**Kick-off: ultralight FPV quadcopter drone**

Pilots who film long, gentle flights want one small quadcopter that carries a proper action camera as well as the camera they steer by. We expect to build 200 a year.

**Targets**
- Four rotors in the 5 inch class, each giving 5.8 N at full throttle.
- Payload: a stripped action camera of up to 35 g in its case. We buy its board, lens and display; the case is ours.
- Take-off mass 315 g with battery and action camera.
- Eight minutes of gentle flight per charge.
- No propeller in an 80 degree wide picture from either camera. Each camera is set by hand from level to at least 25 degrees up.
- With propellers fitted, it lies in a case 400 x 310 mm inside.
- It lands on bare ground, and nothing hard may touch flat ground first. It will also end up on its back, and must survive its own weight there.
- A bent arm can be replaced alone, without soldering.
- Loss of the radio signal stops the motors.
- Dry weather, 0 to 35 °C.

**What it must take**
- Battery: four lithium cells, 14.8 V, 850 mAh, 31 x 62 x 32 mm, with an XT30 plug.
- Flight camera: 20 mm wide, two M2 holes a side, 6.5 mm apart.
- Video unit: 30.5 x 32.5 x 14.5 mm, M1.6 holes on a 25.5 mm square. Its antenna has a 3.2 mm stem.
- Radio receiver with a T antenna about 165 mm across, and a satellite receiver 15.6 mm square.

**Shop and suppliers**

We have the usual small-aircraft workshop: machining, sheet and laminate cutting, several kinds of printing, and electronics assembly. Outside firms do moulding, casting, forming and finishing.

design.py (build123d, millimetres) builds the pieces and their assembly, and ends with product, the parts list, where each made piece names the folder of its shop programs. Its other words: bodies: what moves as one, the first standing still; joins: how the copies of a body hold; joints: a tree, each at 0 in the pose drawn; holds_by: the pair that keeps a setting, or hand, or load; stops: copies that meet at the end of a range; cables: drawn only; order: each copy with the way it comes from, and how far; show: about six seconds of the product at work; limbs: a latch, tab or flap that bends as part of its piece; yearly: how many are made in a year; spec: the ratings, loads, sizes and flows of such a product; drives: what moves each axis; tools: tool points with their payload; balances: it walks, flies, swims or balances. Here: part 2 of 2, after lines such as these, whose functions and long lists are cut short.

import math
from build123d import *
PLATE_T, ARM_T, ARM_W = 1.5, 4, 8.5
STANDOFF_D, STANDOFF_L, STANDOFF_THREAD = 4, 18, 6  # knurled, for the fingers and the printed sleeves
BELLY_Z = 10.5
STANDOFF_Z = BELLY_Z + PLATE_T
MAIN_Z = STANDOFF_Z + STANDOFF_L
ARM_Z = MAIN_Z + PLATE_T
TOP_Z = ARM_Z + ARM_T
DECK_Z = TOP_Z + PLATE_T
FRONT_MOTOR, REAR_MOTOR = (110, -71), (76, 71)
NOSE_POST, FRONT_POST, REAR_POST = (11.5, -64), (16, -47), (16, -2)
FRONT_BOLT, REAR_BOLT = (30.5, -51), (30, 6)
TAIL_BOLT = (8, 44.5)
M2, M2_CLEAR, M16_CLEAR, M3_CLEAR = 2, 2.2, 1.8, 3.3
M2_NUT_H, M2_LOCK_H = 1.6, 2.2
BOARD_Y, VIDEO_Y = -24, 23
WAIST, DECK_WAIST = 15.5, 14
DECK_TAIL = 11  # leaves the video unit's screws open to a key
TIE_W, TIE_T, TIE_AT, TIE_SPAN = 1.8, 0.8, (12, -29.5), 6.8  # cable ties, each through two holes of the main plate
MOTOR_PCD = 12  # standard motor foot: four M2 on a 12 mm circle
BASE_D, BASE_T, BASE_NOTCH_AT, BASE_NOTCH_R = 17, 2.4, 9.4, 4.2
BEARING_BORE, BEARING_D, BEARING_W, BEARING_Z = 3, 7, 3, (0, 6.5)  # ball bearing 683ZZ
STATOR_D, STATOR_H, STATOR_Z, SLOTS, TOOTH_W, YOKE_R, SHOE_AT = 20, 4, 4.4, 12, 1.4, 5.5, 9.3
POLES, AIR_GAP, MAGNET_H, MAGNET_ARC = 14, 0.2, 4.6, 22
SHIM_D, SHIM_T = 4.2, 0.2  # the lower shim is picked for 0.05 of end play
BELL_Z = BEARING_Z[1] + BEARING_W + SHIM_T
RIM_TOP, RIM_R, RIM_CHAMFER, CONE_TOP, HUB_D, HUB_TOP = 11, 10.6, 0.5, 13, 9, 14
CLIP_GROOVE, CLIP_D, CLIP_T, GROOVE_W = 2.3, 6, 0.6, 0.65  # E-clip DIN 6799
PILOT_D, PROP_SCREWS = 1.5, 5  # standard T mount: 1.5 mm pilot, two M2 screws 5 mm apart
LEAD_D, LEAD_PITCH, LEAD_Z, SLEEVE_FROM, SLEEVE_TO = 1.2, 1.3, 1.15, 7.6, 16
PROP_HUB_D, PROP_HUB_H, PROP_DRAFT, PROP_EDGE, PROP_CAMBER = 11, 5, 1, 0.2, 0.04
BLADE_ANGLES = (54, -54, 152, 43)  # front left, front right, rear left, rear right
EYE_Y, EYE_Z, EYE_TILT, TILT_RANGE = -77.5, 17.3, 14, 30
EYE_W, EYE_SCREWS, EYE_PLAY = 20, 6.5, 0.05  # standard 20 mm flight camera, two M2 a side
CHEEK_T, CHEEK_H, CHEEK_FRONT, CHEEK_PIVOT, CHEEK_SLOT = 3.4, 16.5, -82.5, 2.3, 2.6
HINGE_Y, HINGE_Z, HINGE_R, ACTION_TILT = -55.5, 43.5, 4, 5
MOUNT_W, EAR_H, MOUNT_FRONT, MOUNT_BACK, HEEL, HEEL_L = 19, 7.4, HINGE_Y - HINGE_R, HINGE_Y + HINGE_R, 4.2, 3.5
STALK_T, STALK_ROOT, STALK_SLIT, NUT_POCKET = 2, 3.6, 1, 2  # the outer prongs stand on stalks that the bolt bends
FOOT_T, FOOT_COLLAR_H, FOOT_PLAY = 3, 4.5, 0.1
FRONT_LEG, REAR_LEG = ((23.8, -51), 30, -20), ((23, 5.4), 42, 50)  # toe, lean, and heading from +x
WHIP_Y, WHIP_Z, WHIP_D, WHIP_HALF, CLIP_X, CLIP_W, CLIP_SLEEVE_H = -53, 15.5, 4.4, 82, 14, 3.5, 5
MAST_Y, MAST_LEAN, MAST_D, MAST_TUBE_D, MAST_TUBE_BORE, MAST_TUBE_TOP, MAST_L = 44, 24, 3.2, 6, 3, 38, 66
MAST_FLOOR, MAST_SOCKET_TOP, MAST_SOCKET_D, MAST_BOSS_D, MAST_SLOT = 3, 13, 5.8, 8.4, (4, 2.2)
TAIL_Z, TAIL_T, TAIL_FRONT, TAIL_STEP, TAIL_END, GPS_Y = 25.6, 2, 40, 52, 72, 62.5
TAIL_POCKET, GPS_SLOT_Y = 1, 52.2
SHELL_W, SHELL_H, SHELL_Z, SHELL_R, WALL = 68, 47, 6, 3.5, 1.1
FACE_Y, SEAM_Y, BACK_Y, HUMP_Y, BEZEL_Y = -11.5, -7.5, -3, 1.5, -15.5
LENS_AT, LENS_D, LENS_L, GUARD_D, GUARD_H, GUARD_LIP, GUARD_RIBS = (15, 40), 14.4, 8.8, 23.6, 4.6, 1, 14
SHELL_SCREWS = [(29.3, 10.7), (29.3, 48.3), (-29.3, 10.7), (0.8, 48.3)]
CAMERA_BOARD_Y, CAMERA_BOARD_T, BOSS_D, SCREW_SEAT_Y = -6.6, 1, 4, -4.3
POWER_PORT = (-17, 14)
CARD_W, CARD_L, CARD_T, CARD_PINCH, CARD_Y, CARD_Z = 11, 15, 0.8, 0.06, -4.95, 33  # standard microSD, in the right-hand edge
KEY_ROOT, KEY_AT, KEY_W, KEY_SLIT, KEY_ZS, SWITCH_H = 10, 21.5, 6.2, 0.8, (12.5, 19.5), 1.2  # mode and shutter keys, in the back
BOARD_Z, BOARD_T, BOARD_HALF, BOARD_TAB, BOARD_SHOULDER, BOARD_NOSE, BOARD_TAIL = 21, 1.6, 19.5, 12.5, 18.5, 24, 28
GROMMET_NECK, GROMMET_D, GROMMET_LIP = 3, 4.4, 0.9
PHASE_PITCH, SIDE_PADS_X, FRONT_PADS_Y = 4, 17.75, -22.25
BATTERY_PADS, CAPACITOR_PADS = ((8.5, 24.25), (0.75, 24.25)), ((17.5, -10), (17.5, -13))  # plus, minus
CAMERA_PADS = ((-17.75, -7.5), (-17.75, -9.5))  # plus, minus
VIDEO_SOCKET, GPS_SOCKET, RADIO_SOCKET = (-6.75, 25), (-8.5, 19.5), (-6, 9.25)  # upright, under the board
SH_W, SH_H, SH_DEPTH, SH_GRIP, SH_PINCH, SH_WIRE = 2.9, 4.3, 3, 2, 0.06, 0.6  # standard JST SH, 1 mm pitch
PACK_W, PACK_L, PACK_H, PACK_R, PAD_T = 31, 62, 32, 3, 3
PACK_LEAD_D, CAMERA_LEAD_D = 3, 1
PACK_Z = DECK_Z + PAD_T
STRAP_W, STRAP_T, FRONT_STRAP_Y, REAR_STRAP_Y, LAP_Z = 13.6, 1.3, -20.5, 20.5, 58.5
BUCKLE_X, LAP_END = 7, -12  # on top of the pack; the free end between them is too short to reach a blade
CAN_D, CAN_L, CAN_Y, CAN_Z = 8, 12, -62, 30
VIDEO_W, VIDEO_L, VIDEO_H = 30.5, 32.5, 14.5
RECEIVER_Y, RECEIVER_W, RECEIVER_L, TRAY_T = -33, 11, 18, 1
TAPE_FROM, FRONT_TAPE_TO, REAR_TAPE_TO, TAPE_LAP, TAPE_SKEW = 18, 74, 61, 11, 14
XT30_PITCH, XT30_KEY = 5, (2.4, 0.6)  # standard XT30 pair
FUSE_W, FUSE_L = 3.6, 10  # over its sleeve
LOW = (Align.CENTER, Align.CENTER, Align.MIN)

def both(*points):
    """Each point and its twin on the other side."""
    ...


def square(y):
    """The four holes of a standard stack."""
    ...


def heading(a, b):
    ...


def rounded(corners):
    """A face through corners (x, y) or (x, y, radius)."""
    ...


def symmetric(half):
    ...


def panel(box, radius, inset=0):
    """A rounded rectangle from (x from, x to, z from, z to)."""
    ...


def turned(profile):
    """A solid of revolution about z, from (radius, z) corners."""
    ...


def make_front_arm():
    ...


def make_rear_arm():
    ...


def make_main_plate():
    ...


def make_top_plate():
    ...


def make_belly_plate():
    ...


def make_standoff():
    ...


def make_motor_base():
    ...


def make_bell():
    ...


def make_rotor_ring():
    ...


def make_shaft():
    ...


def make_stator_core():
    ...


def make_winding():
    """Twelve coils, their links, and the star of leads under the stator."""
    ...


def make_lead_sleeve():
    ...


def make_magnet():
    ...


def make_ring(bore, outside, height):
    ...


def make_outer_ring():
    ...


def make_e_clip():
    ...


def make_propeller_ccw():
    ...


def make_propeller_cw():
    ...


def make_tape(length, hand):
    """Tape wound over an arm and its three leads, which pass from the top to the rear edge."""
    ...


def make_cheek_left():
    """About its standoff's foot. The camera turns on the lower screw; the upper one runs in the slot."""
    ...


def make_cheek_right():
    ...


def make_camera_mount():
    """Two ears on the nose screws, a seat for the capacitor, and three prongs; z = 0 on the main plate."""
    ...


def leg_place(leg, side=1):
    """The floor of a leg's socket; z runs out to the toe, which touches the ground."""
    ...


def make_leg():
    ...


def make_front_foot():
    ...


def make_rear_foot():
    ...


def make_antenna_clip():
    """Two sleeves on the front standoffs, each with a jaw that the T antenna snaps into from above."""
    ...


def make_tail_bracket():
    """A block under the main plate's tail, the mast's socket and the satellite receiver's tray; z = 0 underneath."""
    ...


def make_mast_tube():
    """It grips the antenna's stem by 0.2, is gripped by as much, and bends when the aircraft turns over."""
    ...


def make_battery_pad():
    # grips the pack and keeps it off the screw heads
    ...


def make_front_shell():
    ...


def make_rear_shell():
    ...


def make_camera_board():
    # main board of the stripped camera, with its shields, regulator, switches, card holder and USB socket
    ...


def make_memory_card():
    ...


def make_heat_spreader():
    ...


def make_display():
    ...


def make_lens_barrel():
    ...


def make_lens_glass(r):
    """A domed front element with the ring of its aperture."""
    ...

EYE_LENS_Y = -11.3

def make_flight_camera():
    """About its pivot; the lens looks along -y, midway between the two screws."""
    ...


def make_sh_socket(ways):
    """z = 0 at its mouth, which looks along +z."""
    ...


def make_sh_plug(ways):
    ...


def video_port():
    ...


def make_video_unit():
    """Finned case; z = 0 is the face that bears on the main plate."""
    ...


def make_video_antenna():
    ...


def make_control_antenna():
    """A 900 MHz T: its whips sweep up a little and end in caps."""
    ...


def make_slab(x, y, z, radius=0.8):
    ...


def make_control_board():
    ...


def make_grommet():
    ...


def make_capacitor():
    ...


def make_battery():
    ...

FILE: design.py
def make_strap(half_under, lap_from, lap_to, buckled=False):
    """A strap round the pack and the top plate, above the electrics; its hook-and-loop end laps over the top from x = lap_from to lap_to."""
    half, top = PACK_W / 2, PACK_Z + PACK_H

    def loop(out):
        corners = [(half_under + out, TOP_Z - out, out + 0.01), (half + out, PACK_Z + PACK_R - 1), (half + out, top + out, PACK_R + out)]
        return symmetric(corners if out else [corners[0][:2], *corners[1:]])

    with BuildPart() as strap:
        extrude(Plane.XZ * loop(STRAP_T), STRAP_W / 2, both=True)
        for out, width in ((2 * STRAP_T, STRAP_W), (2 * STRAP_T + 0.3, STRAP_W / 2)):
            with BuildSketch(Plane.XZ):
                add(loop(out))
                add(panel((lap_from, lap_to, LAP_Z, top + 9), 1), mode=Mode.INTERSECT)
            extrude(amount=width / 2, both=True)
        with BuildSketch(Plane.XZ):  # rubber grip strip
            add(loop(STRAP_T + 0.3))
            add(panel((-PACK_W, PACK_W, PACK_Z + 1, top), 1), mode=Mode.INTERSECT)
        extrude(amount=STRAP_W / 4, both=True)
        with BuildSketch(Plane.XZ):
            out = half + STRAP_T
            if buckled:  # its other end is sewn round the buckle's left bar, and doubled down the left flank
                add(loop(2 * STRAP_T))
                add(panel((BUCKLE_X + 5, PACK_W, LAP_Z, top + 9), 1), mode=Mode.INTERSECT)
                add(panel((BUCKLE_X + 0.7, BUCKLE_X + 7, top - 2, top + STRAP_T + 3), 1.3))
                with Locations((BUCKLE_X + 2.7, top + STRAP_T + 1)):
                    Rectangle(1.4, 1.4, mode=Mode.SUBTRACT)
            else:  # the hem of the grip strip
                add(panel((half, out + 0.6, PACK_Z + 6, PACK_Z + 7), 0.3))
        extrude(amount=STRAP_W / (2 if buckled else 4) - 0.1, both=True)
        extrude(Plane.XZ * loop(0), STRAP_W, both=True, mode=Mode.SUBTRACT)
    return strap.part


def make_buckle():
    with BuildPart() as buckle:
        with BuildSketch(Plane.YZ):
            RectangleRounded(STRAP_W + 3.4, 6.8, 1.8)
            RectangleRounded(STRAP_W + 0.6, 4, 0.5, mode=Mode.SUBTRACT)
        extrude(amount=1.4)
        fillet(buckle.faces().sort_by(Axis.X)[-1].edges(), 0.5)
    return buckle.part


def xt30_outline(inset):
    """Square at the plus pole, round at the minus pole."""
    w, h = 5.1 - inset, 2.6 - inset
    return rounded([(-w, -h, 0.3), (w, -h, h - 0.2), (w, h, h - 0.2), (-w, h, 0.3)])


def make_power_plug():
    """XT30 with pins; z = 0 where the leads enter."""
    with BuildPart() as plug:
        extrude(xt30_outline(0), 10)
        extrude(Plane.XY.offset(4) * xt30_outline(0.6), 6, mode=Mode.SUBTRACT)
        with Locations((0, 0, 4)):
            Cylinder(0.8, 0.6, mode=Mode.SUBTRACT)
    return plug.part


def make_power_pin():
    with BuildPart() as pin:
        add(turned([(0, 0), (1, 0), (1, 5, 0.6), (0, 5)]))
        with Locations((0, 0, 2)):
            Box(0.25, 3, 4, align=LOW, mode=Mode.SUBTRACT)
    return pin.part


def make_battery_plug():
    """XT30 with sockets. Two ribs on the plus pole fit only the square end of its mate."""
    with BuildPart() as plug:
        extrude(xt30_outline(0), 3)
        with PolarLocations(XT30_PITCH / 2, 2):
            Cylinder(1.95, 9, align=LOW)
        with Locations((-XT30_PITCH / 2, 0, 0)):
            with PolarLocations(0, 2, 135, 180):
                Box(*XT30_KEY, 9, align=(Align.MIN, Align.CENTER, Align.MIN))
        with Locations((0, 0, 5.5)):
            Box(2, 1.2, 3, align=LOW)
        with Locations((0, 0, 3)):
            with PolarLocations(XT30_PITCH / 2, 2):
                Cylinder(1.35, 6, align=LOW, mode=Mode.SUBTRACT)
    return plug.part


def make_balance_plug():
    """JST XH, five ways at 2.5 mm."""
    with BuildPart() as plug:
        Box(13.2, 4, 7.6, align=LOW)
        Box(14.8, 4.6, 1.2, align=LOW)
        with Locations(*both((4.6, 2.2, 1.2))):
            Box(0.8, 0.8, 5, align=LOW)
        with Locations((0, 0, 5)):
            with GridLocations(2.5, 1, 5, 1):
                Box(1, 1, 3, align=LOW, mode=Mode.SUBTRACT)
    return plug.part


def make_tie(bundle, head):
    """A cable tie drawn tight round that section, its tail cut off."""
    with BuildPart() as tie:
        with BuildSketch():
            add(offset(bundle, TIE_T, mode=Mode.PRIVATE))
        extrude(amount=TIE_W / 2, both=True)
        with Locations(head):
            Box(3.2, 2.8, 3.2, align=(Align.CENTER, Align.MIN, Align.CENTER))
        extrude(bundle, TIE_W, both=True, mode=Mode.SUBTRACT)
    return tie.part


def make_lead_tie(d):
    """Holds two leads under the main plate."""
    half = (TIE_SPAN - TIE_T) / 2
    return make_tie(symmetric([(half, -d, 0.45 * d), (half, PLATE_T, 0.5)]), Pos(0, PLATE_T))


# ======== Screws

def make_screw(d, length, head_d, head_h, key, dome=True):
    """A socket screw; its head bears on z = 0."""
    r, top = head_d / 2, 0.62 * key
    with BuildPart() as screw:
        with BuildSketch(Plane.XZ):
            with BuildLine():
                rim = (r, 0.15 * head_h if dome else head_h)
                Polyline((top, head_h), (0, head_h), (0, -length), (0.4 * d, -length), (d / 2, 0.1 * d - length), (d / 2, 0), (r, 0), rim)
                RadiusArc(rim, (top, head_h), -0.6 * head_d) if dome else Line(rim, (top, head_h))
            make_face()
        revolve(axis=Axis.Z)
        with BuildSketch(Plane.XY.offset(head_h)):
            RegularPolygon(key / 2, 6, major_radius=False)
        extrude(amount=-0.6 * head_h, mode=Mode.SUBTRACT)
    return screw.part


def make_button_screw(length):
    return make_screw(M2, length, 3.5, 1.3, 1.3)


def make_tapping_screw():
    with BuildPart() as screw:
        add(turned([(0, -6), (0.15, -6), (0.8, -4.7), (0.8, 0), (1.5, 0), (1.5, 1.3, 0.6), (0, 1.3)]))
        with Locations((0, 0, 0.6)):
            with PolarLocations(0, 2, 0, 180):
                Box(1.6, 0.4, 1, align=LOW, mode=Mode.SUBTRACT)
    return screw.part


def make_nut(d, flats, height):
    with BuildPart() as nut:
        with BuildSketch():
            RegularPolygon(flats / 2, 6, major_radius=False)
        extrude(amount=height)
        r, c = flats / 2, 0.1 * flats
        add(turned([(d / 2, 0), (r, 0), (r + c, 0.6 * c), (r + c, height - 0.6 * c), (r, height), (d / 2, height)]), mode=Mode.INTERSECT)
    return nut.part


def make_lock_nut(d, flats, steel, height):
    """A nut with a nylon ring in its crown."""
    r = flats / 2
    with BuildPart() as nut:
        add(make_nut(d, flats, steel))
        add(turned([(d / 2, steel), (0.95 * r, steel), (0.8 * r, height), (d / 2, height)]))
    return nut.part


# ======== Places

FLIP = Rot(0, 180, 0)
FRONT_ARM_ANGLE, REAR_ARM_ANGLE = heading(FRONT_BOLT, FRONT_MOTOR), heading(REAR_BOLT, REAR_MOTOR)
ROTOR_NAMES = ("front left", "front right", "rear left", "rear right")
SPINS = (1, -1, -1, 1)  # props out; 1 is anticlockwise from above
MOTOR_AT = both(FRONT_MOTOR, REAR_MOTOR)
ARM_ANGLES = (FRONT_ARM_ANGLE, 180 - FRONT_ARM_ANGLE, REAR_ARM_ANGLE, 180 - REAR_ARM_ANGLE)
STATORS = [Pos(*at, TOP_Z) * Rot(0, 0, a) for at, a in zip(MOTOR_AT, ARM_ANGLES)]
ROTORS = [Pos(*at, TOP_Z) * Rot(0, 0, a) for at, a in zip(MOTOR_AT, BLADE_ANGLES)]
UNDER_ARMS = [s * Pos(0, 0, -ARM_T) for s in STATORS]
TURNED_OVER = [s * Rot(180, 0, 0) for s in STATORS]
EYE = Pos(0, EYE_Y, EYE_Z) * Rot(-EYE_TILT, 0, 0)
ACTION = Pos(0, HINGE_Y, HINGE_Z) * Rot(-ACTION_TILT, 0, 0)
MAST = Pos(0, MAST_Y, TAIL_Z) * Rot(-MAST_LEAN, 0, 0)
FORWARD = Rot(90, 0, 0)
LEGS = [leg_place(leg, side) for leg in (FRONT_LEG, REAR_LEG) for side in (1, -1)]
VIDEO_MOUTH, GPS_MOUTH, RADIO_MOUTH = (Pos(x, BOARD_Y + y, BOARD_Z - SH_H) * FLIP for x, y in (VIDEO_SOCKET, GPS_SOCKET, RADIO_SOCKET))
UNIT_MOUTH = Pos(0, VIDEO_Y, MAIN_Z) * video_port()
CAN = Pos(0, CAN_Y, CAN_Z) * Rot(0, 90, 0)
POWER_PLUG = Plane(origin=(32.5, -34.5, 44.5), x_dir=(0.65, 0.76, 0), z_dir=(0.76, -0.65, 0.95)).location
FUSE = Plane(origin=(20, -31.7, 30.8), z_dir=(0.6, -0.22, 0.77)).location
BATTERY_PLUG = Plane(origin=(8.5, 31, 116.5), x_dir=(0.8, 0.1, -0.55), z_dir=(0.45, -0.55, 0.55)).location
BALANCE_PLUG = Plane(origin=(-6.5, 28.5, 104), x_dir=(-0.3, 0.9, 0.6), z_dir=(-0.9, -0.35, 0.075)).location

if __name__ == "__main__":
    screw = {length: make_button_screw(length) for length in (6, 8, 10, 12, 14)}
    nut, lock_nut = make_nut(M2, 4, M2_NUT_H), make_lock_nut(M2, 4, M2_NUT_H, M2_LOCK_H)
    front_arm, rear_arm, standoff = make_front_arm(), make_rear_arm(), make_standoff()
    base, bell, ring, shaft, magnet = make_motor_base(), make_bell(), make_rotor_ring(), make_shaft(), make_magnet()
    core, winding, sleeve, clip = make_stator_core(), make_winding(), make_lead_sleeve(), make_e_clip()
    inner_ring, outer_ring = make_ring(BEARING_BORE, 4.3, BEARING_W), make_outer_ring()
    shim, grommet = make_ring(BEARING_BORE + 0.05, SHIM_D, SHIM_T), make_grommet()
    ccw, cw = make_propeller_ccw(), make_propeller_cw()
    video_screw, shell_screw, pin = make_screw(1.6, 4, 3, 1.6, 1.5, dome=False), make_tapping_screw(), make_power_pin()
    boot, contact, leg = make_ring(PACK_LEAD_D, PACK_LEAD_D + 0.8, 5), make_ring(2.05, 2.7, 5.9), make_leg()
    socket_4, plug_4, plug_6 = make_sh_socket(4), make_sh_plug(4), make_sh_plug(6)
    cheek_x = EYE_W / 2 + EYE_PLAY + CHEEK_T
    assembly = Compound(children=[
        Pos(0, 0, MAIN_Z) * make_main_plate(),  # Main plate-1
        Pos(0, 0, TOP_Z) * make_top_plate(),  # Top plate-1
        Pos(0, 0, BELLY_Z) * make_belly_plate(),  # Belly plate-1
        UNDER_ARMS[0] * front_arm,  # Front arm-1
        TURNED_OVER[1] * front_arm,  # Front arm-2
        UNDER_ARMS[2] * rear_arm,  # Rear arm-1
        TURNED_OVER[3] * rear_arm,  # Rear arm-2
        *[Pos(*p, STANDOFF_Z) * standoff for p in both(NOSE_POST, FRONT_POST, REAR_POST)],  # Standoff
        *[Pos(*p, ARM_Z + EAR_H) * screw[12] for p in both(NOSE_POST)],  # Post screw
        *[Pos(*p, DECK_Z) * screw[12] for p in both(FRONT_POST, REAR_POST)],  # Post screw
        *[Pos(*p, DECK_Z) * screw[10] for p in both(FRONT_BOLT, REAR_BOLT)],  # Arm screw
        *[Pos(*p, MAIN_Z) * FLIP * lock_nut for p in both(FRONT_BOLT, REAR_BOLT)],  # Arm nut
        *[Pos(*p, BELLY_Z) * FLIP * screw[6] for p in both(NOSE_POST)],  # Belly screw
        *[Pos(*p, BELLY_Z - FOOT_T) * FLIP * screw[8] for p in both(FRONT_POST, REAR_POST)],  # Foot screw
        Pos(0, FRONT_POST[1], BELLY_Z) * make_front_foot(),  # Front foot-1
        Pos(0, REAR_POST[1], BELLY_Z) * make_rear_foot(),  # Rear foot-1
        *[place * leg for place in LEGS],  # Leg
        *[s * base for s in STATORS],  # Motor base
        *[s * core for s in STATORS],  # Stator core
        *[s * winding for s in STATORS],  # Winding
        *[s * sleeve for s in STATORS],  # Lead sleeve
        *[s * Pos(0, 0, z) * outer_ring for s in STATORS for z in BEARING_Z],  # Bearing outer ring
        *[r * Pos(0, 0, z) * inner_ring for r in ROTORS for z in BEARING_Z],  # Bearing inner ring
        *[r * bell for r in ROTORS],  # Bell
        *[r * ring for r in ROTORS],  # Rotor ring
        *[r * Rot(0, 0, 360 * k / POLES) * magnet for r in ROTORS for k in range(POLES)],  # Magnet
        *[r * shaft for r in ROTORS],  # Shaft
        *[r * Pos(0, 0, z) * shim for r in ROTORS for z in (-SHIM_T, BELL_Z - SHIM_T)],  # Shim
        *[r * Pos(0, 0, -SHIM_T - CLIP_T) * clip for r in ROTORS],  # E-clip
        *[u * Rot(0, 0, a) * Pos(MOTOR_PCD / 2, 0, 0) * FLIP * screw[6] for u in UNDER_ARMS for a in range(45, 360, 90)],  # Motor screw
        *[r * Pos(0, 0, HUB_TOP) * ccw for r, spin in zip(ROTORS, SPINS) if spin > 0],  # Propeller CCW
        *[r * Pos(0, 0, HUB_TOP) * cw for r, spin in zip(ROTORS, SPINS) if spin < 0],  # Propeller CW
        *[r * Pos(*p, HUB_TOP + PROP_HUB_H) * screw[8] for r in ROTORS for p in both((PROP_SCREWS / 2, 0))],  # Propeller screw
        UNDER_ARMS[0] * make_tape(FRONT_TAPE_TO, 1),  # Front left tape-1
        UNDER_ARMS[1] * make_tape(FRONT_TAPE_TO, -1),  # Front right tape-1
        UNDER_ARMS[2] * make_tape(REAR_TAPE_TO, 1),  # Rear left tape-1
        UNDER_ARMS[3] * make_tape(REAR_TAPE_TO, -1),  # Rear right tape-1
        Pos(0, BOARD_Y, BOARD_Z) * make_control_board(),  # Control board-1
        *[Pos(*p, BOARD_Z) * grommet for p in square(BOARD_Y)],  # Grommet
        VIDEO_MOUTH * make_sh_socket(6),  # Video socket-1
        *[mouth * socket_4 for mouth in (GPS_MOUTH, RADIO_MOUTH)],  # Receiver socket
        *[mouth * plug_6 for mouth in (VIDEO_MOUTH, UNIT_MOUTH)],  # Video plug
        *[mouth * plug_4 for mouth in (GPS_MOUTH, RADIO_MOUTH)],  # Receiver plug
        *[Pos(*p, ARM_Z) * screw[14] for p in square(BOARD_Y)],  # Board screw
        *[Pos(*p, MAIN_Z - M2_NUT_H) * nut for p in square(BOARD_Y)],  # Board nut
        *[Pos(*p, BOARD_Z - GROMMET_LIP) * FLIP * lock_nut for p in square(BOARD_Y)],  # Board lock nut
        Pos(*TIE_AT, MAIN_Z) * Plane.YZ.location * make_lead_tie(PACK_LEAD_D),  # Pack lead tie-1
        Pos(-TIE_AT[0], TIE_AT[1], MAIN_Z) * Plane.YZ.location * make_lead_tie(CAMERA_LEAD_D),  # Camera lead tie-1
        Pos(0, VIDEO_Y, MAIN_Z) * make_video_unit(),  # Video unit-1
        *[Pos(*p, ARM_Z) * video_screw for p in square(VIDEO_Y)],  # Video screw
        Pos(0, 0, TAIL_Z) * make_tail_bracket(),  # Tail bracket-1
        *[Pos(*p, ARM_Z) * screw[8] for p in both(TAIL_BOLT)],  # Tail screw
        *[Pos(*p, TAIL_Z + TAIL_POCKET) * FLIP * lock_nut for p in both(TAIL_BOLT)],  # Tail nut
        MAST * make_video_antenna(),  # Video antenna-1
        MAST * Pos(0, 0, MAST_FLOOR) * make_mast_tube(),  # Mast tube-1
        Pos(0, GPS_Y, TAIL_Z + TAIL_T) * make_slab(15.6, 15.6, 1.8),  # Satellite receiver-1
        Pos(0, GPS_Y, TAIL_Z + TAIL_T + 1.8) * make_slab(15, 15, 4, 1.2),  # Satellite patch-1
        Pos(0, RECEIVER_Y, STANDOFF_Z + TRAY_T) * make_slab(RECEIVER_W, RECEIVER_L, 3),  # Radio receiver-1
        Pos(0, FRONT_POST[1], STANDOFF_Z) * make_antenna_clip(),  # Antenna clip-1
        Pos(0, WHIP_Y, WHIP_Z) * make_control_antenna(),  # Control antenna-1
        Pos(*NOSE_POST, STANDOFF_Z) * make_cheek_left(),  # Cheek left-1
        Pos(-NOSE_POST[0], NOSE_POST[1], STANDOFF_Z) * make_cheek_right(),  # Cheek right-1
        EYE * make_flight_camera(),  # Flight camera-1
        EYE * Pos(0, EYE_LENS_Y, EYE_SCREWS / 2) * FORWARD * make_lens_glass(5.8),  # Flight lens-1
        *[EYE * Pos(side * cheek_x, 0, z) * Rot(0, side * 90, 0) * screw[6] for side in (1, -1) for z in (0, EYE_SCREWS)],  # Camera screw
        Pos(0, 0, ARM_Z) * make_camera_mount(),  # Camera mount-1
        CAN * make_capacitor(),  # Capacitor-1
        CAN * Pos(0, 0, 1 - CAN_L / 2) * make_ring(CAN_D, CAN_D + 0.2, 3),  # Capacitor tape-1
        Pos(MOUNT_W / 2, HINGE_Y, HINGE_Z) * Rot(0, 90, 0) * make_screw(3, 22, 5.7, 1.65, 2),  # Hinge bolt-1
        Pos(NUT_POCKET - MOUNT_W / 2, HINGE_Y, HINGE_Z) * Rot(0, -90, 0) * Rot(0, 0, 30) * make_lock_nut(3, 5.5, 2.4, 4),  # Hinge nut-1
        ACTION * make_front_shell(),  # Front shell-1
        ACTION * make_rear_shell(),  # Rear shell-1
        ACTION * make_camera_board(),  # Camera board-1
        ACTION * Pos(0.2 - SHELL_W / 2, CARD_Y, CARD_Z) * make_memory_card(),  # Memory card-1
        ACTION * make_heat_spreader(),  # Heat spreader-1
        ACTION * make_display(),  # Display-1
        ACTION * Pos(LENS_AT[0], CAMERA_BOARD_Y, LENS_AT[1]) * FORWARD * make_lens_barrel(),  # Lens barrel-1
        ACTION * Pos(LENS_AT[0], CAMERA_BOARD_Y - LENS_L + 0.8, LENS_AT[1]) * FORWARD * make_lens_glass(5.4),  # Action lens-1
        *[ACTION * Pos(x, SCREW_SEAT_Y, z) * Rot(-90, 0, 0) * shell_screw for x, z in SHELL_SCREWS],  # Shell screw
        Pos(0, 0, DECK_Z) * make_battery_pad(),  # Battery pad-1
        Pos(0, 0, PACK_Z) * make_battery(),  # Battery-1
        Pos(0, FRONT_STRAP_Y, 0) * make_strap(DECK_WAIST, -PACK_W, 0),  # Front strap-1
        Pos(0, REAR_STRAP_Y, 0) * make_strap(DECK_TAIL, LAP_END, BUCKLE_X - 3.5, buckled=True),  # Rear strap-1
        Pos(BUCKLE_X, REAR_STRAP_Y, PACK_Z + PACK_H + STRAP_T + 0.3) * Rot(0, -90, 0) * make_buckle(),  # Buckle-1
        POWER_PLUG * make_power_plug(),  # Power plug-1
        *[POWER_PLUG * Pos(*p, 4) * pin for p in both((XT30_PITCH / 2, 0))],  # Power pin
        FUSE * make_slab(FUSE_W, FUSE_W, FUSE_L),  # Fuse-1
        BATTERY_PLUG * make_battery_plug(),  # Battery plug-1
        *[BATTERY_PLUG * Pos(*p, -5) * boot for p in both((XT30_PITCH / 2, 0))],  # Plug boot
        *[BATTERY_PLUG * Pos(*p, 3) * contact for p in both((XT30_PITCH / 2, 0))],  # Plug contact
        BALANCE_PLUG * make_balance_plug(),  # Balance plug-1
    ])


# ======== Leads

def lead(d, colour, *points):
    """A lead through points on the frame, or (body, point); it runs on evenly from one to the next."""
    stops = [(p[0], Vector(p[1])) if isinstance(p, tuple) and isinstance(p[0], str) else ("frame", Vector(p)) for p in points]
    steps = [(b[1] - a[1]).normalized() for a, b in zip(stops, stops[1:])]
    ways = [(a + b).normalized() for a, b in zip(steps[:1] + steps, steps + steps[-1:])]
    return {"d": d, "finish": {"red": "#d8262c plastic", "black": "#1a1a1c plastic"}[colour], "through": [[body, list(p), list(way)] for (body, p), way in zip(stops, ways)]}


def on(place, *point):
    return (place * Pos(*point)).position


def phase_lead(motor, k):
    """From the winding through the sleeve, round the arm's edge under the tape, and down to its land: under the board's nose, or on its side."""
    side, arm, start = (1, -1)[motor % 2], UNDER_ARMS[motor], (1 - k) * LEAD_PITCH
    points = [on(arm, -u, side * start, ARM_T + LEAD_Z) for u in (SLEEVE_FROM, SLEEVE_TO)]
    edge, lift = ARM_W / 2, LEAD_D / 2 + 0.1
    for u in range(20, 47, 2):
        run = start + 7.35 * (u - 20) / 26 - edge
        turn = min(max(run / lift, 0), math.pi / 2)
        points.append(on(arm, -u, side * (edge + min(run, 0) + lift * math.sin(turn)), ARM_T + lift * math.cos(turn) - max(run - lift * math.pi / 2, 0)))
    low, pad_z = lift + k * LEAD_PITCH, BOARD_Z + BOARD_T + LEAD_D / 2
    if motor < 2:
        points += [on(arm, -u, side * (edge + lift), low) for u in (54, FRONT_TAPE_TO - 8, FRONT_TAPE_TO - 2)]
        x = PHASE_PITCH * (2.5 - k)
        loop = [(36.5, -45.8 + 0.8 * k, 30.4 + k), (32.5, -45.5 + 0.8 * k, 25.6 + 1.4 * k), (27, -49, 21 + 1.6 * k), (21, -52, 20.4 + 1.6 * k),
                (x + 6, -52.8, 20.4 + 1.4 * k), (x + 2.6, -52, 20.4 + 0.8 * k), (x + 0.4, -49.6, 20.3), on_board((x, FRONT_PADS_Y), -LEAD_D / 2)]
    else:
        points += [on(arm, -u, side * (edge + lift), low) for u in (52, REAR_TAPE_TO - 1)]
        y = BOARD_Y + PHASE_PITCH * (1 - k)
        loop = [(33 - 0.8 * k, 20.4, 30.6 + k), (28.4 - k, 15.5, 26.6 + 0.7 * k), (25, 7, 23.4 + 1.3 * k), (22.5 + 0.6 * k, -6, 22.6 + 1.3 * k),
                (21.6, y + 7, 23 + k), (19.6, y + 2.2, 23.4 + 0.3 * k), (SIDE_PADS_X, y, pad_z)]
    return lead(LEAD_D, "black", *points, *[(side * x, y, z) for x, y, z in loop])


def on_board(pad, lift):
    return pad[0], BOARD_Y + pad[1], BOARD_Z + (BOARD_T + lift if lift > 0 else lift)


def ribbon(wires, mouth, *points, twist=()):
    """Signal and supply wires side by side, from the JST SH plug in that socket. They lie along x; at the last points, along twist."""
    points = [on(mouth, 0, 0, SH_GRIP), *map(Vector, points)]
    spreads = [Vector(across).normalized() for across in [(1, 0, 0)] * (len(points) - len(twist)) + list(twist)]
    return [lead(SH_WIRE, "black", *[p + spread * (k - (wires - 1) / 2) for p, spread in zip(points, spreads)]) for k in range(wires)]


def in_tie(side, d, pole, along=0):
    """Where one of two leads lies in its tie under the main plate."""
    return side * (TIE_AT[0] + along), TIE_AT[1] + pole * d / 2, MAIN_Z - d / 2


def camera_lead(pad, pole, rise, *run):
    """From its pad through the tie and both plates' windows, with a loop for the tilt, to the action camera's plug."""
    port = [("action camera", on(ACTION, POWER_PORT[0] + 0.6 * pole, y, POWER_PORT[1])) for y in (3, CAMERA_BOARD_Y + CAMERA_BOARD_T + 1)]
    return lead(CAMERA_LEAD_D, "black", on_board(pad, CAMERA_LEAD_D / 2), *rise, *[in_tie(-1, CAMERA_LEAD_D, pole, a) for a in (1.5, -2)], *run, *port)


def balance_lead(k):
    x, fan = (k - 2) * 2.5, k - 2
    return lead(1.2, "black" if k else "red", on(BALANCE_PLUG, x, 0, 0), on(BALANCE_PLUG, 0.8 * x, 0, -4), (4, 31 + 0.9 * fan, 102 + 0.7 * fan),
                (10 + 0.6 * fan, 34 + fan, 96 + 0.4 * fan), (10.6 + 0.6 * fan, 36 + fan, 88.6), (3 + fan, 37.5 + 0.6 * fan, 77),
                (1.4 * fan, 36, 68), (1.4 * fan, PACK_L / 2, 64))


# Rails
#   Pack, 14.8 V (4 cells, 68 A): XT30 pair (the main switch), a 40 A fuse in the plus lead, and two 16 AWG leads to the board,
#     through two shunts side by side.
#     It feeds four speed controllers (three 24 AWG leads to each winding; they brake electrically and read the rotor's place
#     from the idle phase), the capacitor (two 20 AWG leads) and a surge clamp, the video unit (1 A; six-wire harness)
#     and the action camera's regulator (0.5 A; two-wire lead).
#     A bridge steps the voltage down, so the pack gives the winding's current times the duty. With 3000 rpm/V and 0.12 ohm:
#       rated, 9.5 A at 17,700 rpm: 7.0 V, duty 0.48, 4 x 4.5 + 1.5 = 20 A from the pack, within the plug's 30 A;
#       peak, 19 A at 25,000 rpm: 10.6 V, duty 0.72, 4 x 13.7 + 1.5 = 56 A, which warms the leads by 9 K a second.
#     The processor allows no more duty than that, and by the shunts holds the pack to 60 A, and to 30 A after two seconds.
#   10 V, 0.1 A, from a linear regulator: the four gate drivers, so that no surge of the pack reaches a 20 V gate.
#   5 V, 2 A, from the board's step-down converter: radio receiver and satellite receiver (0.1 A each; four-wire leads).
#   3.3 V, 0.5 A, from a linear regulator, fed through a diode each by the 5 V rail and by USB: flight processor, gyro, barometer,
#     status lamp and the four motor processors. So the board is set up and flashed with the pack unplugged.
#     A TVS array at the USB socket guards both data lines.
#   The flight camera hangs on the video unit by one round cable; each antenna has its coaxial lead.
#   Stop: the radio's arming switch, or loss of its signal, switches all four bridges off. The fuse is for a short; the processor
#     watches the pack's voltage and current, and the pack is charged off the aircraft through its balance plug.
#   For flight the mated XT30 pair lies fore and aft on the pack's left flank, under the front strap, 28 from the front disc.
#     The pack's leads run to it along that flank under the rear strap, 5 below the blades, and need 60 of their 75.
CABLES = [
    *[phase_lead(motor, k) for motor in range(4) for k in range(3)],
    lead(PACK_LEAD_D, "red", on_board(BATTERY_PADS[0], PACK_LEAD_D / 2), (8, -5, 25.1), (6, -11, 25.3), (1.6, -17, 25.3), (-0.8, -23, 26), (0.6, -28.4, 27.6),
         (5.5, -30.9, 28.4), in_tie(1, PACK_LEAD_D, -1), (17.8, -31.1, 29), on(FUSE, 0, 0, 0)),
    lead(PACK_LEAD_D, "red", on(FUSE, 0, 0, FUSE_L), on(POWER_PLUG, -XT30_PITCH / 2, 0, 0)),
    lead(PACK_LEAD_D, "black", on_board(BATTERY_PADS[1], PACK_LEAD_D / 2), (1.6, -5, 26.2), (2.8, -10.5, 28.1), (3.4, -18, 28.4), (4, -23.5, 28.4), (7.5, -27.4, 28.4),
         in_tie(1, PACK_LEAD_D, 1), (18, -27.8, 28.6), (23.6, -27.2, 31.6), (28.8, -28.8, 38), on(POWER_PLUG, XT30_PITCH / 2, 0, 0)),
    lead(PACK_LEAD_D, "red", (-5, PACK_L / 2, 46), (-4.5, 36, 54), (-4, 37.5, 74), (-1.5, 36, 87), (-2, 39, 102),
         on(BATTERY_PLUG, -XT30_PITCH / 2, 0, -5), on(BATTERY_PLUG, -XT30_PITCH / 2, 0, 0)),
    lead(PACK_LEAD_D, "black", (5, PACK_L / 2, 46), (5, 35.8, 53), (4, 34, 77), (2, 33.5, 92.5), (4.5, 37.2, 105.5),
         on(BATTERY_PLUG, XT30_PITCH / 2, 0, -5), on(BATTERY_PLUG, XT30_PITCH / 2, 0, 0)),
    *[balance_lead(k) for k in range(5)],
    lead(1.5, "red", on_board(CAPACITOR_PADS[0], 0.75), (16.8, -37.6, 25.6), (14, -42, 26.8), (10.5, -47, 27.2), (8, -56, 27.2), (7.3, -59.5, 27.5),
         (CAN_L / 2, CAN_Y, CAN_Z - 2)),
    lead(1.5, "black", on_board(CAPACITOR_PADS[1], 0.75), (16, -40.6, 24.8), (12, -43.8, 25), (9, -48, 25.2), (7.2, -56.5, 25.2), (7.2, -60.5, 25.6),
         (CAN_L / 2, CAN_Y - 1.5, CAN_Z - 2.6)),
    # The video harness runs pin to like pin, with half a twist: 1 pack, 2 ground, 3 data to the unit, 4 data from it, 5 ground, 6 spare
    *ribbon(6, VIDEO_MOUTH, (-6.9, 1.8, 13.6), (-9, 4.8, 13.5), (-16, 10, 12.5), (-21, 14, 16), (-19.6, 14.8, 19.7), on(UNIT_MOUTH, 0, 0, SH_GRIP),
            twist=[(3, 2, 1), (0, 0, 1), (-1, -3, 1), (0, -1, 0), (0, -1, 0)]),
    *ribbon(4, GPS_MOUTH, (-8.5, -4, 13.2), (-8.5, -2.2, 12.6), (-7.5, 3, 12.5), (-5, 12, 13.2), (-4, 24, 14.6), (-4, 41, 15), (-2, 49.5, 19.5),
            (0, GPS_SLOT_Y - 0.4, 25), (0, GPS_SLOT_Y + 0.2, 27.8), (0, GPS_Y - 7.8, TAIL_Z + TAIL_T + 0.9)),
    *ribbon(4, RADIO_MOUTH, (-6, -15.3, 13.3), (-5, -17.4, 13), (-3, -18.4, 15.6), (-1.5, -20, 17.6), (-0.5, -21.8, 15.8),
            (0, RECEIVER_Y + RECEIVER_L / 2, STANDOFF_Z + TRAY_T + 1.5)),
    lead(1.1, "black", (0, RECEIVER_Y - RECEIVER_L / 2, STANDOFF_Z + TRAY_T + 2.4), (1.6, -44, 16), (1.6, -47, 16.2), (0, WHIP_Y + 3.6, WHIP_Z)),
    lead(1.1, "black", (0, VIDEO_Y + VIDEO_L / 2, 19.5), (0, 42.2, 21.6), on(MAST, 0, 0, -1), on(MAST, 0, 0, MAST_FLOOR)),
    lead(2, "black", ("flight camera", on(EYE, 3, 7, EYE_SCREWS / 2)), (3.6, -62, 18.8), (4.2, WHIP_Y, 18.8), (6.6, -47, 17.6), (8, -42, 16.8), (8.5, -25, 15), (8.5, -9, 15), (10, 0, 16),
         (10, VIDEO_Y - VIDEO_L / 2, 17.5)),

    camera_lead(CAMERA_PADS[0], 1, [(-18, -30.2, 26), (-16.6, -29.2, 28.4)], (-4.8, -30.8, 30.6), (-3.8, -35, 34.8), (-5.8, -37.6, 40), (-12.8, -42.4, 50.6)),
    camera_lead(CAMERA_PADS[1], -1, [(-18, -31.8, 26.2), (-16.6, -30.4, 28.4)], (-6.2, -31.6, 30.6), (-5, -34.8, 34.6), (-7, -38.2, 40), (-15.2, -42, 51.2)),
]


# ======== The product

def copies(name, count, first=1):
    return [f"{name}-{k}" for k in range(first, first + count)]


def of_motor(name, each, motor):
    return copies(name, each, each * motor + 1)


def made(folder, material, finish):
    return {"folder": folder, "material": material, "finish": finish}


def bought(name, finish, grams, material, **more):
    return {"bought": name, "finish": finish, "grams": grams, "material": material, **more}


def locked(head, d, pitch, length, lock="thread lock patch"):
    """A screw that goes into a tapped hole, bought with its lock on the thread."""
    thread = {"male": True, "d": d, "pitch": pitch, "from": [0, 0, 0], "to": [0, 0, -length]}
    return {"bought": f"{head} socket screw M{d}x{length} with {lock}", "finish": "stainless steel", "material": "stainless steel 304", "threads": [thread]}


def button(length):
    return locked("button head", M2, 0.4, length)


def patched_button(length):
    """For polycarbonate, which locking adhesive cracks: a dry polyamide patch (DIN 267-28) jams the thread, and bears refitting."""
    return locked("button head", M2, 0.4, length, "nylon patch")


def tapped(d, pitch, *holes):
    return [{"male": False, "d": d, "pitch": pitch, "from": list(a), "to": list(b)} for a, b in holes]


def put(names, way=None, travel=25, **more):
    return {"put": [names] if isinstance(names, str) else names, **({"from": list(way), "travel": travel} if way else {}), **more}


def way(place, *direction):
    return list(on(place, *direction) - place.position)


UP, DOWN, AHEAD, LEFT, RIGHT = (0, 0, 1), (0, 0, -1), (0, -1, 0), (1, 0, 0), (-1, 0, 0)
PROPELLERS = ("Propeller CCW-1", "Propeller CW-1", "Propeller CW-2", "Propeller CCW-2")
ARMS = ("Front arm-1", "Front arm-2", "Rear arm-1", "Rear arm-2")
TAPES = ("Front left tape-1", "Front right tape-1", "Rear left tape-1", "Rear right tape-1")
STATOR_PIECES = {"Motor base": 1, "Stator core": 1, "Winding": 1, "Lead sleeve": 1, "Bearing outer ring": 2}
ROTOR_PIECES = {"Bell": 1, "Rotor ring": 1, "Magnet": POLES, "Shaft": 1, "Shim": 2, "E-clip": 1, "Bearing inner ring": 2}
THRUST = 5.8  # newtons of one rotor at full throttle
SOCKETS, BOARD_PLUGS = ["Video socket-1", *copies("Receiver socket", 2)], ["Video plug-1", *copies("Receiver plug", 2)]
KEYS = ("mode key", "shutter key")
KEY_SWING = math.degrees((BACK_Y - WALL - CAMERA_BOARD_Y - CAMERA_BOARD_T - SWITCH_H) / (KEY_AT - KEY_ROOT))  # until it meets its switch
CAMERA_INSIDE = ["Camera board-1", "Heat spreader-1", "Lens barrel-1", "Action lens-1"]


def motor_copies(pieces, m):
    return [copy for piece, each in pieces.items() for copy in of_motor(piece, each, m)]


def motor_steps(m):
    return [put(motor_copies(STATOR_PIECES | ROTOR_PIECES, m), UP), put(of_motor("Motor screw", 4, m), DOWN), put(TAPES[m], in_place="wound")]


def through_holes(radius, count, start, z0, z1):
    """The M2 threads of a motor's foot or hub."""
    spots = [Vector(radius, 0).rotate(Axis.Z, start + 360 * k / count) for k in range(count)]
    return tapped(M2, 0.4, *[((p.X, p.Y, z0), (p.X, p.Y, z1)) for p in spots])


FRAME, PRINTED, TAPE = ("carbon fibre laminate", "#232426 plastic"), ("PA12", "#1d1e20 plastic"), ("cloth tape 19 mm", "#262729 rubber", 0.4, "fabric")
TIE = ("cable tie 1.8 x 71", "black plastic", 0.08, "PA6")
MOTOR = "brushless outrunner motor 2004, 12 slots and 14 poles, 3000 rpm/V, 14.8 V 19 A, T mount, balanced"
PACK = "lithium polymer pack 4S 14.8 V 850 mAh 80C with XT30 and balance leads"
ACTION_CAMERA = "stripped action camera 4K with lens, display and regulator, 7 to 26 V 6 W"
FLIGHT_CAMERA, GPS, STRAP, XT30 = "digital flight camera 20 mm", "satellite receiver 5 V with 15 mm patch", "hook-and-loop strap", "XT30 plug 30 A"

product = {
    "name": "Ultralight 5 inch FPV quadcopter",
    "yearly": 200,
    "pieces": {
        "Main plate": made("main_plate", *FRAME),
        "Top plate": made("top_plate", *FRAME),
        "Belly plate": made("belly_plate", *FRAME),
        "Front arm": made("front_arm", *FRAME),
        "Rear arm": made("rear_arm", *FRAME),
        "Leg": made("leg", "TPU", "#1d1e20 rubber"),
        "Mast tube": made("mast_tube", "TPU", "#1d1e20 rubber"),
        "Cheek left": made("cheek_left", *PRINTED),
        "Cheek right": made("cheek_right", *PRINTED),
        "Camera mount": made("camera_mount", *PRINTED),
        "Front foot": made("front_foot", *PRINTED),
        "Rear foot": made("rear_foot", *PRINTED),
        "Antenna clip": made("antenna_clip", *PRINTED),
        "Tail bracket": made("tail_bracket", *PRINTED),
        "Front shell": made("front_shell", "PA12", "#2c2e31 plastic"),
        "Rear shell": made("rear_shell", "PA12", "#2c2e31 plastic"),
        "Battery pad": made("battery_pad", "rubber", "black rubber"),
        "Control board": made("control_board", "FR4", "#16181a plastic"),
        "Standoff": bought("knurled round standoff M2 x 18, 4 mm", "#1b1c1e anodised aluminium", 0.5, "aluminium 6061-T6",
                           threads=tapped(M2, 0.4, ((0, 0, 0), (0, 0, STANDOFF_THREAD)), ((0, 0, STANDOFF_L), (0, 0, STANDOFF_L - STANDOFF_THREAD)))),
        "Propeller CCW": bought("two-blade propeller 5.2 x 2.5 inch, T mount, anticlockwise", "#404244 clear plastic", 1.9, "PC"),
        "Propeller CW": bought("two-blade propeller 5.2 x 2.5 inch, T mount, clockwise", "#404244 clear plastic", 1.9, "PC"),
        "Motor base": bought(MOTOR, "#1b1c1e anodised aluminium", 1.3, "aluminium 7075-T6", threads=through_holes(MOTOR_PCD / 2, 4, 45, 0, BASE_T)),
        "Bell": bought(MOTOR, "#d81e46 anodised aluminium", 1.4, "aluminium 7075-T6", threads=through_holes(PROP_SCREWS / 2, 2, 0, HUB_TOP, BELL_Z)),
        "Rotor ring": bought(MOTOR, "blackened steel", 2.5, "free-cutting steel 11SMnPb30"),
        "Shaft": bought(MOTOR, "stainless steel", 0.8, "stainless steel 420"),
        "Stator core": bought(MOTOR, "#24382c paint", 3.2, "electrical steel M270-35A"),  # its laminations are 0.35 thick
        "Winding": bought(MOTOR, "copper", 2.6, "copper"),
        "Lead sleeve": bought(MOTOR, "#262729 rubber", 0.1, "rubber"),
        "Magnet": bought(MOTOR, "nickel", 0.15, "neodymium"),
        "Bearing outer ring": bought(MOTOR, "steel", 0.25, "bearing steel 100Cr6"),
        "Bearing inner ring": bought(MOTOR, "steel", 0.1, "bearing steel 100Cr6"),
        "Shim": bought(MOTOR, "brass", 0.01, "brass C260"),
        "E-clip": bought(MOTOR, "blackened steel", 0.08, "spring steel"),
        "Post screw": button(12), "Arm screw": button(10), "Belly screw": button(6), "Foot screw": button(8), "Motor screw": button(6),
        "Propeller screw": patched_button(8), "Board screw": button(14), "Tail screw": button(8) | {"finish": "blackened steel"}, "Camera screw": patched_button(6),
        "Arm nut": {"bought": "ISO10511 M2"}, "Board nut": {"bought": "ISO4032 M2"}, "Board lock nut": {"bought": "ISO10511 M2"}, "Tail nut": {"bought": "ISO10511 M2"},
        "Video screw": locked("cap head", 1.6, 0.35, 4) | {"finish": "blackened steel"},
        "Pack lead tie": bought(*TIE), "Camera lead tie": bought(*TIE),
        "Shell screw": {"bought": "TAPPING 1.6x6", "finish": "blackened steel"},
        "Hinge bolt": {"bought": "ISO7380 M3x22", "finish": "blackened steel"},
        "Hinge nut": {"bought": "ISO10511 M3", "finish": "blackened steel"},
        "Front left tape": bought(*TAPE), "Front right tape": bought(*TAPE), "Rear left tape": bought(*TAPE), "Rear right tape": bought(*TAPE),
        "Grommet": bought("damping grommet M2, tall", "black rubber", 0.1, "silicone"),
        "Video socket": bought("JST SH socket BM06B, upright", "#e8e2d0 plastic", 0.12, "PA6"),
        "Receiver socket": bought("JST SH socket BM04B, upright", "#e8e2d0 plastic", 0.09, "PA6"),
        "Video plug": bought("JST SH plug, 6 ways", "#f4f2ea plastic", 0.08, "PA6"),
        "Receiver plug": bought("JST SH plug, 4 ways", "#f4f2ea plastic", 0.06, "PA6"),
        "Video unit": bought("digital video transmitter 7.4 to 26.4 V 12 W", "#303236 paint", 28, "aluminium 6061-T6",
                             threads=tapped(1.6, 0.35, *[((*p, 0), (*p, -3.5)) for p in square(0)])),
        "Video antenna": bought("video antenna 5.8 GHz, 85 mm", "#303234 plastic", 3, "PC"),
        "Flight camera": bought(FLIGHT_CAMERA, "#242528 plastic", 7.8, "PC",
                                threads=tapped(M2, 0.4, *[((s * EYE_W / 2, 0, z), (s * (EYE_W / 2 - 3.5), 0, z)) for s in (1, -1) for z in (0, EYE_SCREWS)])),
        "Flight lens": bought(FLIGHT_CAMERA, "#101a16 plastic", 0.15, "glass"),
        "Satellite receiver": bought(GPS, "#4f6b4a plastic", 1, "FR4"),
        "Satellite patch": bought(GPS, "#d2a878 plastic", 3.5, "ceramic"),
        "Radio receiver": bought("radio receiver 900 MHz 5 V, sleeved", "black plastic", 0.6, "FR4"),
        "Control antenna": bought("T antenna 900 MHz", "#1d1e20 plastic", 3.4, "TPE"),
        "Capacitor": bought("polymer capacitor 470 uF 25 V, 8 x 12, 4.5 A of ripple", "aluminium", 1, "aluminium 1050-H14"),
        "Capacitor tape": bought("polyimide tape 3 mm", "#b06a10 plastic", 0.02, "PET"),
        "Camera board": bought(ACTION_CAMERA, "#14201a plastic", 11, "FR4"),
        "Heat spreader": bought(ACTION_CAMERA, "aluminium", 1.5, "aluminium 5052-H32"),
        "Lens barrel": bought(ACTION_CAMERA, "#2a2c2e plastic", 4.5, "PC"),
        "Action lens": bought(ACTION_CAMERA, "#120e12 plastic", 0.15, "glass"),
        "Display": bought(ACTION_CAMERA, "#191c2c plastic", 3.5, "glass"),
        "Memory card": bought("microSD card", "black plastic", 0.25, "PC"),
        "Battery": bought(PACK, "#e4e5e6 plastic", 92, "PET"),
        "Battery plug": bought(PACK, "#f2b020 plastic", 0.8, "PA6"),
        "Plug boot": bought(PACK, "#262729 rubber", 0.05, "rubber"),
        "Plug contact": bought(PACK, "brass", 0.1, "brass C360"),
        "Balance plug": bought(PACK, "#f4f2ea plastic", 0.4, "PA6"),
        "Power plug": bought(XT30, "#f2b020 plastic", 0.5, "PA6"),
        "Power pin": bought(XT30, "brass", 0.1, "brass C360"),
        "Fuse": bought("ceramic fuse 40 A 60 V, 3 x 3 x 10, sleeved", "black plastic", 0.5, "ceramic"),
        "Front strap": bought(STRAP + ", 14 x 200", "#2b2c2e rubber", 2, "fabric"),
        "Rear strap": bought(STRAP + " with buckle, 14 x 170", "#2b2c2e rubber", 2, "fabric"),
        "Buckle": bought(STRAP + " with buckle, 14 x 170", "chrome", 0.5, "steel DC01"),
    },
    "bodies": {
        "frame": ["Main plate-1"],
        **{f"{name} rotor": [PROPELLERS[m], *motor_copies(ROTOR_PIECES | {"Propeller screw": 2}, m)] for m, name in enumerate(ROTOR_NAMES)},
        "flight camera": ["Flight camera-1", "Flight lens-1", *copies("Camera screw", 4)],
        "action camera": ["Front shell-1", "Rear shell-1", "Display-1", "Memory card-1", *CAMERA_INSIDE, *copies("Shell screw", 4)],
    },
    "joins": [
        *[[tape, arm, "glue"] for tape, arm in zip(TAPES, ARMS)],
        *[[leg, foot, "snap"] for leg, foot in zip(copies("Leg", 4), 2 * ["Front foot-1"] + 2 * ["Rear foot-1"])],
        *[[socket, "Control board-1", "solder"] for socket in SOCKETS],
        *[[plug, socket, "press"] for plug, socket in zip([*BOARD_PLUGS, "Video plug-2"], [*SOCKETS, "Video unit-1"])],
        ["Memory card-1", "Camera board-1", "press"],  # its holder latches it, and lets it out at a second push
        ["Cheek left-1", "Standoff-1", "press"], ["Cheek right-1", "Standoff-2", "press"],
        ["Antenna clip-1", "Standoff-3", "press"], ["Antenna clip-1", "Standoff-4", "press"], ["Control antenna-1", "Antenna clip-1", "snap"],
        ["Mast tube-1", "Tail bracket-1", "press"], ["Video antenna-1", "Mast tube-1", "press"],
        ["Pack lead tie-1", "Main plate-1", "tie"], ["Camera lead tie-1", "Main plate-1", "tie"],
        ["Capacitor-1", "Camera mount-1", "glue"], ["Capacitor tape-1", "Capacitor-1", "glue"], ["Battery pad-1", "Top plate-1", "glue"],
        # double-sided tape, which peels off for a repair
        ["Satellite receiver-1", "Tail bracket-1", "glue"], ["Radio receiver-1", "Antenna clip-1", "glue"], ["Display-1", "Front shell-1", "glue"],
        ["Action lens-1", "Lens barrel-1", "glue"], ["Lens barrel-1", "Camera board-1", "glue"], ["Heat spreader-1", "Camera board-1", "glue"],
        # hook-and-loop straps, opened for each change of pack
        ["Front strap-1", "Battery-1", "tie"], ["Front strap-1", "Top plate-1", "tie"],
        ["Rear strap-1", "Battery-1", "tie"], ["Rear strap-1", "Top plate-1", "tie"],
    ],
    "joints": [
        *[{"name": name, "type": "hinge", "on": "frame", "moves": f"{name} rotor", "at": [*at, TOP_Z + STATOR_Z], "axis": [0, 0, spin]}
          for name, at, spin in zip(ROTOR_NAMES, MOTOR_AT, SPINS)],
        {"name": "flight camera tilt", "type": "hinge", "on": "frame", "moves": "flight camera", "at": [0, EYE_Y, EYE_Z], "axis": [-1, 0, 0],
         "range": [-EYE_TILT, TILT_RANGE - EYE_TILT], "holds_by": ["Camera screw-2", "Cheek left-1"]},
        {"name": "action camera tilt", "type": "hinge", "on": "frame", "moves": "action camera", "at": [0, HINGE_Y, HINGE_Z], "axis": [-1, 0, 0],
         "range": [-ACTION_TILT, TILT_RANGE - ACTION_TILT], "holds_by": ["Camera mount-1", "Rear shell-1"]},
    ],
    "limbs": [{"name": name, "of": "Rear shell-1", "at": list(on(ACTION, KEY_ROOT, BACK_Y - WALL / 2, z)), "axis": way(ACTION, 0, 0, -1), "range": [0, KEY_SWING],
               "box": [[KEY_ROOT + 0.3, BACK_Y - WALL - 0.1, z - (KEY_W + KEY_SLIT) / 2], [KEY_AT + (KEY_W + KEY_SLIT) / 2, BACK_Y + 1, z + (KEY_W + KEY_SLIT) / 2]]}
              for name, z in zip(KEYS, KEY_ZS)],
    "stops": [
        *[{"joint": "flight camera tilt", "at": at, "between": ["Camera screw-2", "Cheek left-1"]} for at in (-EYE_TILT, TILT_RANGE - EYE_TILT)],
        *[{"joint": "action camera tilt", "at": at, "between": ["Rear shell-1", "Camera mount-1"]} for at in (-ACTION_TILT, TILT_RANGE - ACTION_TILT)],
    ],
    # Direct drive at 0.0032 N m an ampere: 9.5 A rated, 19 A peak. The propeller takes that torque at 25,000 rpm.
    "drives": [{"joint": name, "by": [f"Stator core-{m + 1}", f"Rotor ring-{m + 1}"], "rated": 0.03, "peak": 0.06, "speed": 25000 * 6, "brake": False}
               for m, name in enumerate(ROTOR_NAMES)],
    "tools": [{"on": "Camera mount-1", "at": [0, HINGE_Y, HINGE_Z], "payload_kg": 0.035}],
    "balances": True,  # it flies; with the action camera it is 10 mm nose-heavy, and the front rotors carry 57%
    "cables": CABLES,
    "order": [
        # The frame is built on its back: each arm drops over its two screws, which hold it until the main plate is on.
        put("Top plate-1"), put(copies("Arm screw", 4), UP), put(copies("Post screw", 4, 3), UP), put(list(ARMS), DOWN),
        {"group": "main plate", "steps": [put("Main plate-1"), put(copies("Board screw", 4), UP), put(copies("Board nut", 4), DOWN),
                                          put("Video unit-1", DOWN), put(copies("Video screw", 4), UP)]},
        put("@main plate", DOWN), put(copies("Arm nut", 4), DOWN), put(copies("Standoff", 4, 3), DOWN),
        # The power plug's leads are soldered on the bench, and go in with the board. All other lands stay open to an iron,
        # from above at the sides and from below at the nose, until the belly is closed.
        {"group": "board", "steps": [put("Control board-1"), put(SOCKETS, DOWN), put(copies("Grommet", 4), UP)]},
        put(["@board", "Power plug-1", *copies("Power pin", 2), "Fuse-1"], DOWN), put(copies("Board lock nut", 4), DOWN), put("Pack lead tie-1", in_place="tied"),
        *[step for m in range(4) for step in motor_steps(m)],
        put("Tail bracket-1", DOWN), put(copies("Tail screw", 2), UP), put(copies("Tail nut", 2), DOWN),
        put(["Satellite receiver-1", "Satellite patch-1"], (0, 1, 0.3)),
        put("Mast tube-1", way(MAST, 0, 0, 1)), put("Video antenna-1", way(MAST, 0, 0, 1), 45),
        put("Camera mount-1", UP), put("Hinge nut-1", RIGHT, 6), put(copies("Post screw", 2), UP), put(copies("Standoff", 2), DOWN),
        {"group": "capacitor", "steps": [put("Capacitor-1"), put("Capacitor tape-1", in_place="wound")]}, put("@capacitor", AHEAD),
        put(["Cheek left-1", "Cheek right-1"], DOWN), put(["Flight camera-1", "Flight lens-1"], AHEAD),
        put(copies("Camera screw", 2), LEFT, 10), put(copies("Camera screw", 2, 3), RIGHT, 10),
        {"group": "control antenna", "steps": [put("Antenna clip-1"), put("Control antenna-1", UP), put("Radio receiver-1", UP)]}, put("@control antenna", DOWN),
        put(BOARD_PLUGS, DOWN), put("Video plug-2", RIGHT, 8),
        *[{"group": f"{end} foot", "steps": [put(f"{end.title()} foot-1"), *[put(f"Leg-{k + 1}", way(LEGS[k], 0, 0, 1), 8) for k in legs]]}
          for end, legs in (("front", (0, 1)), ("rear", (2, 3)))],
        {"group": "belly", "steps": [put("Belly plate-1"), put("@rear foot", (0, 1, 0), 15)]}, put("@belly", DOWN),
        put(copies("Belly screw", 2), DOWN), put("@front foot", DOWN), put(copies("Foot screw", 4), DOWN),
        put("Battery pad-1", UP),
        {"group": "action camera", "steps": [put("Front shell-1"), put("Display-1", way(ACTION, 0, 1, 0)), put(CAMERA_INSIDE, way(ACTION, 0, 1, 0)),
                                             put("Rear shell-1", way(ACTION, 0, 1, 0)), put(copies("Shell screw", 4), way(ACTION, 0, 1, 0))]},
        put("@action camera", UP), put("Hinge bolt-1", LEFT), put("Camera lead tie-1", in_place="tied"), put("Memory card-1", RIGHT, 18),
        put(["Battery-1", "Battery plug-1", *copies("Plug boot", 2), *copies("Plug contact", 2), "Balance plug-1"], UP, 70),
        put("Front strap-1", in_place="wound"), put(["Rear strap-1", "Buckle-1"], in_place="wound"),
        put(list(PROPELLERS), UP), put(copies("Propeller screw", 8), UP),
    ],
    "show": [
        {"move": {"flight camera tilt": -EYE_TILT, "action camera tilt": -ACTION_TILT}, "seconds": 0.6},
        {"move": {"flight camera tilt": 20 - EYE_TILT, "action camera tilt": 20 - ACTION_TILT}, "seconds": 1},
        {"move": {"shutter key": KEY_SWING}, "seconds": 0.2}, {"move": {"shutter key": 0}, "seconds": 0.2},
        {"move": {name: 360 for name in ROTOR_NAMES}, "seconds": 1.4, "steady": True},
        {"move": {name: 3600 for name in ROTOR_NAMES}, "seconds": 3, "steady": True},
    ],
    "spec": {"grams": 315, "volts": 14.8,
             "loads": [{"on": arm, "newtons": THRUST, "way": list(UP), "at": [*at, TOP_Z]} for arm, at in zip(ARMS, MOTOR_AT)]},
}
